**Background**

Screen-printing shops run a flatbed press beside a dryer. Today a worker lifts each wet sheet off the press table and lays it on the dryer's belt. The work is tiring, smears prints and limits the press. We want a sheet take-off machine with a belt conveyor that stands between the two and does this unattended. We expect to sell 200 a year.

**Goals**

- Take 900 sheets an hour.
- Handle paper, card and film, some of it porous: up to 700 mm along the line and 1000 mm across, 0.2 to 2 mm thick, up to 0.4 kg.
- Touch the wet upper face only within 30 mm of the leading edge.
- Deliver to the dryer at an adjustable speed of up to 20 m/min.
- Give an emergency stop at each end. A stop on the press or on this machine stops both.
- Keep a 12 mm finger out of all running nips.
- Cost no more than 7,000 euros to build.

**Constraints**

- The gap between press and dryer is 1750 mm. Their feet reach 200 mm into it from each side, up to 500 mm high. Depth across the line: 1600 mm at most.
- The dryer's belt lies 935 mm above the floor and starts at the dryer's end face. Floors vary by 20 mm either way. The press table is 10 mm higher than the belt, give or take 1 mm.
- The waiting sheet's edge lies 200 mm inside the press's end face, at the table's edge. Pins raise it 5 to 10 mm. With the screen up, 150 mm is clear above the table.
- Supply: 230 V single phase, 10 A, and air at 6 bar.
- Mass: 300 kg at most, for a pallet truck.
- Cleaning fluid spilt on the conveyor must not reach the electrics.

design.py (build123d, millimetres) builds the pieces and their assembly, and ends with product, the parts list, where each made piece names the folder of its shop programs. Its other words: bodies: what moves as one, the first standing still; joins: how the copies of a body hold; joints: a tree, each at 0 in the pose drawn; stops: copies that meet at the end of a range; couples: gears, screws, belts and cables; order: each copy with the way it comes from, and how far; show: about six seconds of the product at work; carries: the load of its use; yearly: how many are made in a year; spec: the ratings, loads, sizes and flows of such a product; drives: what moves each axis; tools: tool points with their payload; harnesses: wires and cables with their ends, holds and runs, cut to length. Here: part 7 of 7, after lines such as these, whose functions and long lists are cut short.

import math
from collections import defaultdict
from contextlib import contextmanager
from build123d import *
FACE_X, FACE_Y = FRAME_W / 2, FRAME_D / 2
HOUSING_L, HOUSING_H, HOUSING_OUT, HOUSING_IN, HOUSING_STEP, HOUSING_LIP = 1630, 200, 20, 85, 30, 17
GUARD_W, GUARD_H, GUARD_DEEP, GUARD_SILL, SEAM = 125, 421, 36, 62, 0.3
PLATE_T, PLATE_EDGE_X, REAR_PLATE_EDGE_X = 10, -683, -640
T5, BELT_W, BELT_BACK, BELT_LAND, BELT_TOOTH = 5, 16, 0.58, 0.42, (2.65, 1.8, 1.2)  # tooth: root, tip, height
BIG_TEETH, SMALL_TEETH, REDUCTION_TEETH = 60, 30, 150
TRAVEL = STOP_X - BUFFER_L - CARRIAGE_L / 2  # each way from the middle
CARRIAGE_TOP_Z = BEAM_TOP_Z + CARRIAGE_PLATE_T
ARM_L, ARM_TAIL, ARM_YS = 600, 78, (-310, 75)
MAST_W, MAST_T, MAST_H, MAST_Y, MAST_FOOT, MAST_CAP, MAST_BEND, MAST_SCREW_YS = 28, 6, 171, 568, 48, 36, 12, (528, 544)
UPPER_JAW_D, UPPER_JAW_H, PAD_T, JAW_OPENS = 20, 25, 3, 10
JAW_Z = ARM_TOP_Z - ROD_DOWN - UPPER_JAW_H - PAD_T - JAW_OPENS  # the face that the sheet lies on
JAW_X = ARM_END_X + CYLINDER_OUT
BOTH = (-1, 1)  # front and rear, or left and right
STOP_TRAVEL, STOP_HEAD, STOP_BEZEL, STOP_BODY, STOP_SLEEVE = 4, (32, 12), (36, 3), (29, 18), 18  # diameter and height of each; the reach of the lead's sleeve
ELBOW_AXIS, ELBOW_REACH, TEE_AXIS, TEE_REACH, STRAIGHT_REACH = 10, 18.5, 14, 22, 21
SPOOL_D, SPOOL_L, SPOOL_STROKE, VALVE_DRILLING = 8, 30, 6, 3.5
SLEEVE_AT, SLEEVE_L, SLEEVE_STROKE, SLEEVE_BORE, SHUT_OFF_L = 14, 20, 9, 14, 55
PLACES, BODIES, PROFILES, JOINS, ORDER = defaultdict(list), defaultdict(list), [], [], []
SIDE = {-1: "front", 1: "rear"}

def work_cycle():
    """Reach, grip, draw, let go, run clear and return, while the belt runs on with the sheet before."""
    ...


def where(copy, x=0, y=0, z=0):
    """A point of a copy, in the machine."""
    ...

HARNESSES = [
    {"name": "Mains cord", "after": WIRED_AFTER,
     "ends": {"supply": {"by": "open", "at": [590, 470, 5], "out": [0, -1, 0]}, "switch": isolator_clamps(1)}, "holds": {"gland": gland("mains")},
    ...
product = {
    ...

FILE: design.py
    # Power runs from the motors to carriage and roller, against the way that these are listed; belts and chain run too, though listed with the frame
    "couples": [
        {"follows": "cross shaft", "drive": "travel", "ratio": 360 / (BIG_TEETH * T5), "between": ["Large pulley-1", "Belt clamp-1"], "belt": "Carriage belt-1"},
        {"follows": "servo rotor", "drive": "cross shaft", "between": ["Small pulley-1", "Large pulley-3"], "belt": "Reduction belt-1"},
        *[{"follows": f"{SIDE[s]} idler", "drive": "cross shaft", "between": [f"Idler wheel-{n}", f"Large pulley-{n}"], "belt": f"Carriage belt-{n}"} for n, s in enumerate(BOTH, 1)],
        {"follows": "gear motor output", "drive": "conveyor", "between": ["Sprocket-2", "Sprocket-1"], "belt": "Roller chain-1"},
        {"follows": "tail roller", "drive": "conveyor", "between": ["Roller tube-2", "Roller tube-1"], "belt": "Conveyor belt-1"},
    ],
    "drives": [
        # 3.6 N m x 2 on a radius of 47.7 mm, less losses; the drive limits the peak to what the reduction belt carries, and the speed to what the buffers stop
        {"joint": "travel", "by": ["Servo motor case-1", "Servo motor shaft-1"], "rated": 140, "peak": 300, "speed": 1500, "brake": False},
        *[{"joint": f"{SIDE[s]} jaw", "by": [f"Cylinder body-{n}", f"Cylinder rod-{n}"], "rated": 41, "peak": 41, "speed": 100, "brake": False} for n, s in enumerate(BOTH, 1)],
        {"joint": "conveyor", "by": ["Gear motor case-1", "Gear motor shaft-1"], "rated": 7.2, "peak": 7.2, "speed": 540, "brake": False},
        {"joint": "valve spool", "by": ["Solenoid valve-1", "Valve spool-1"], "rated": 20, "peak": 20, "speed": 300, "brake": False},
    ],
    "tools": [{"on": f"Lower jaw-{n}", "at": [JAW_X, y, JAW_Z], "payload_kg": 0.25} for n, y in enumerate(ARM_YS, 1)],
    "carries": [{"on": ["Slider bed-1"], "newtons": 100}],
    "harnesses": HARNESSES,
    "order": ORDER,
    "show": [*work_cycle(), {"move": {"left door": 100, "right door": 100}, "seconds": 1.4}],
    "spec": {"size": [HOUSING_L + 2 * (STOP_BEZEL[1] + STOP_TRAVEL + STOP_HEAD[1]), 2 * (FACE_Y + PLATE_T + GUARD_DEEP), CARRIAGE_TOP_Z + MAST_H],
             "grams": 220000, "volts": 230, "watts": 1100,
             "mates": [["Left post-1", "slot I8"], ["Arm-1", "slot I5"], ["Guide rail-1", "rail 20"], ["Cross shaft-1", "keyed shaft 20"], ["Air service unit-1", "G1/4 port"]],
             "work": [{"drive": "travel", "by": "motor", "out": "travel", "travel": 2 * TRAVEL, "newtons": 60, "rated": 140},
                      {"drive": "front jaw", "by": "fluid", "out": "front jaw", "travel": JAW_OPENS, "newtons": 20, "rated": 41}],
             "flows": [{"of": "air", "bar": 6, "in": list(where("Inlet fitting-1", z=STRAIGHT_REACH - 2)), "out": list(where("Outlet fitting-1", z=STRAIGHT_REACH - 2)),
                        "open": {"air shut-off": 0}, "shut": {"air shut-off": SLEEVE_STROKE}, "bore": 3},
                       {"of": "air", "bar": 6, "in": list(where("Valve fitting-1", z=STRAIGHT_REACH - 2)), "out": list(where("Branch tee-1", z=4)),
                        "open": {"valve spool": SPOOL_STROKE}, "shut": {"valve spool": 0}, "bore": 2}],
             "loads": [{"in": "Cylinder body-1", "bar": 6}]},
}
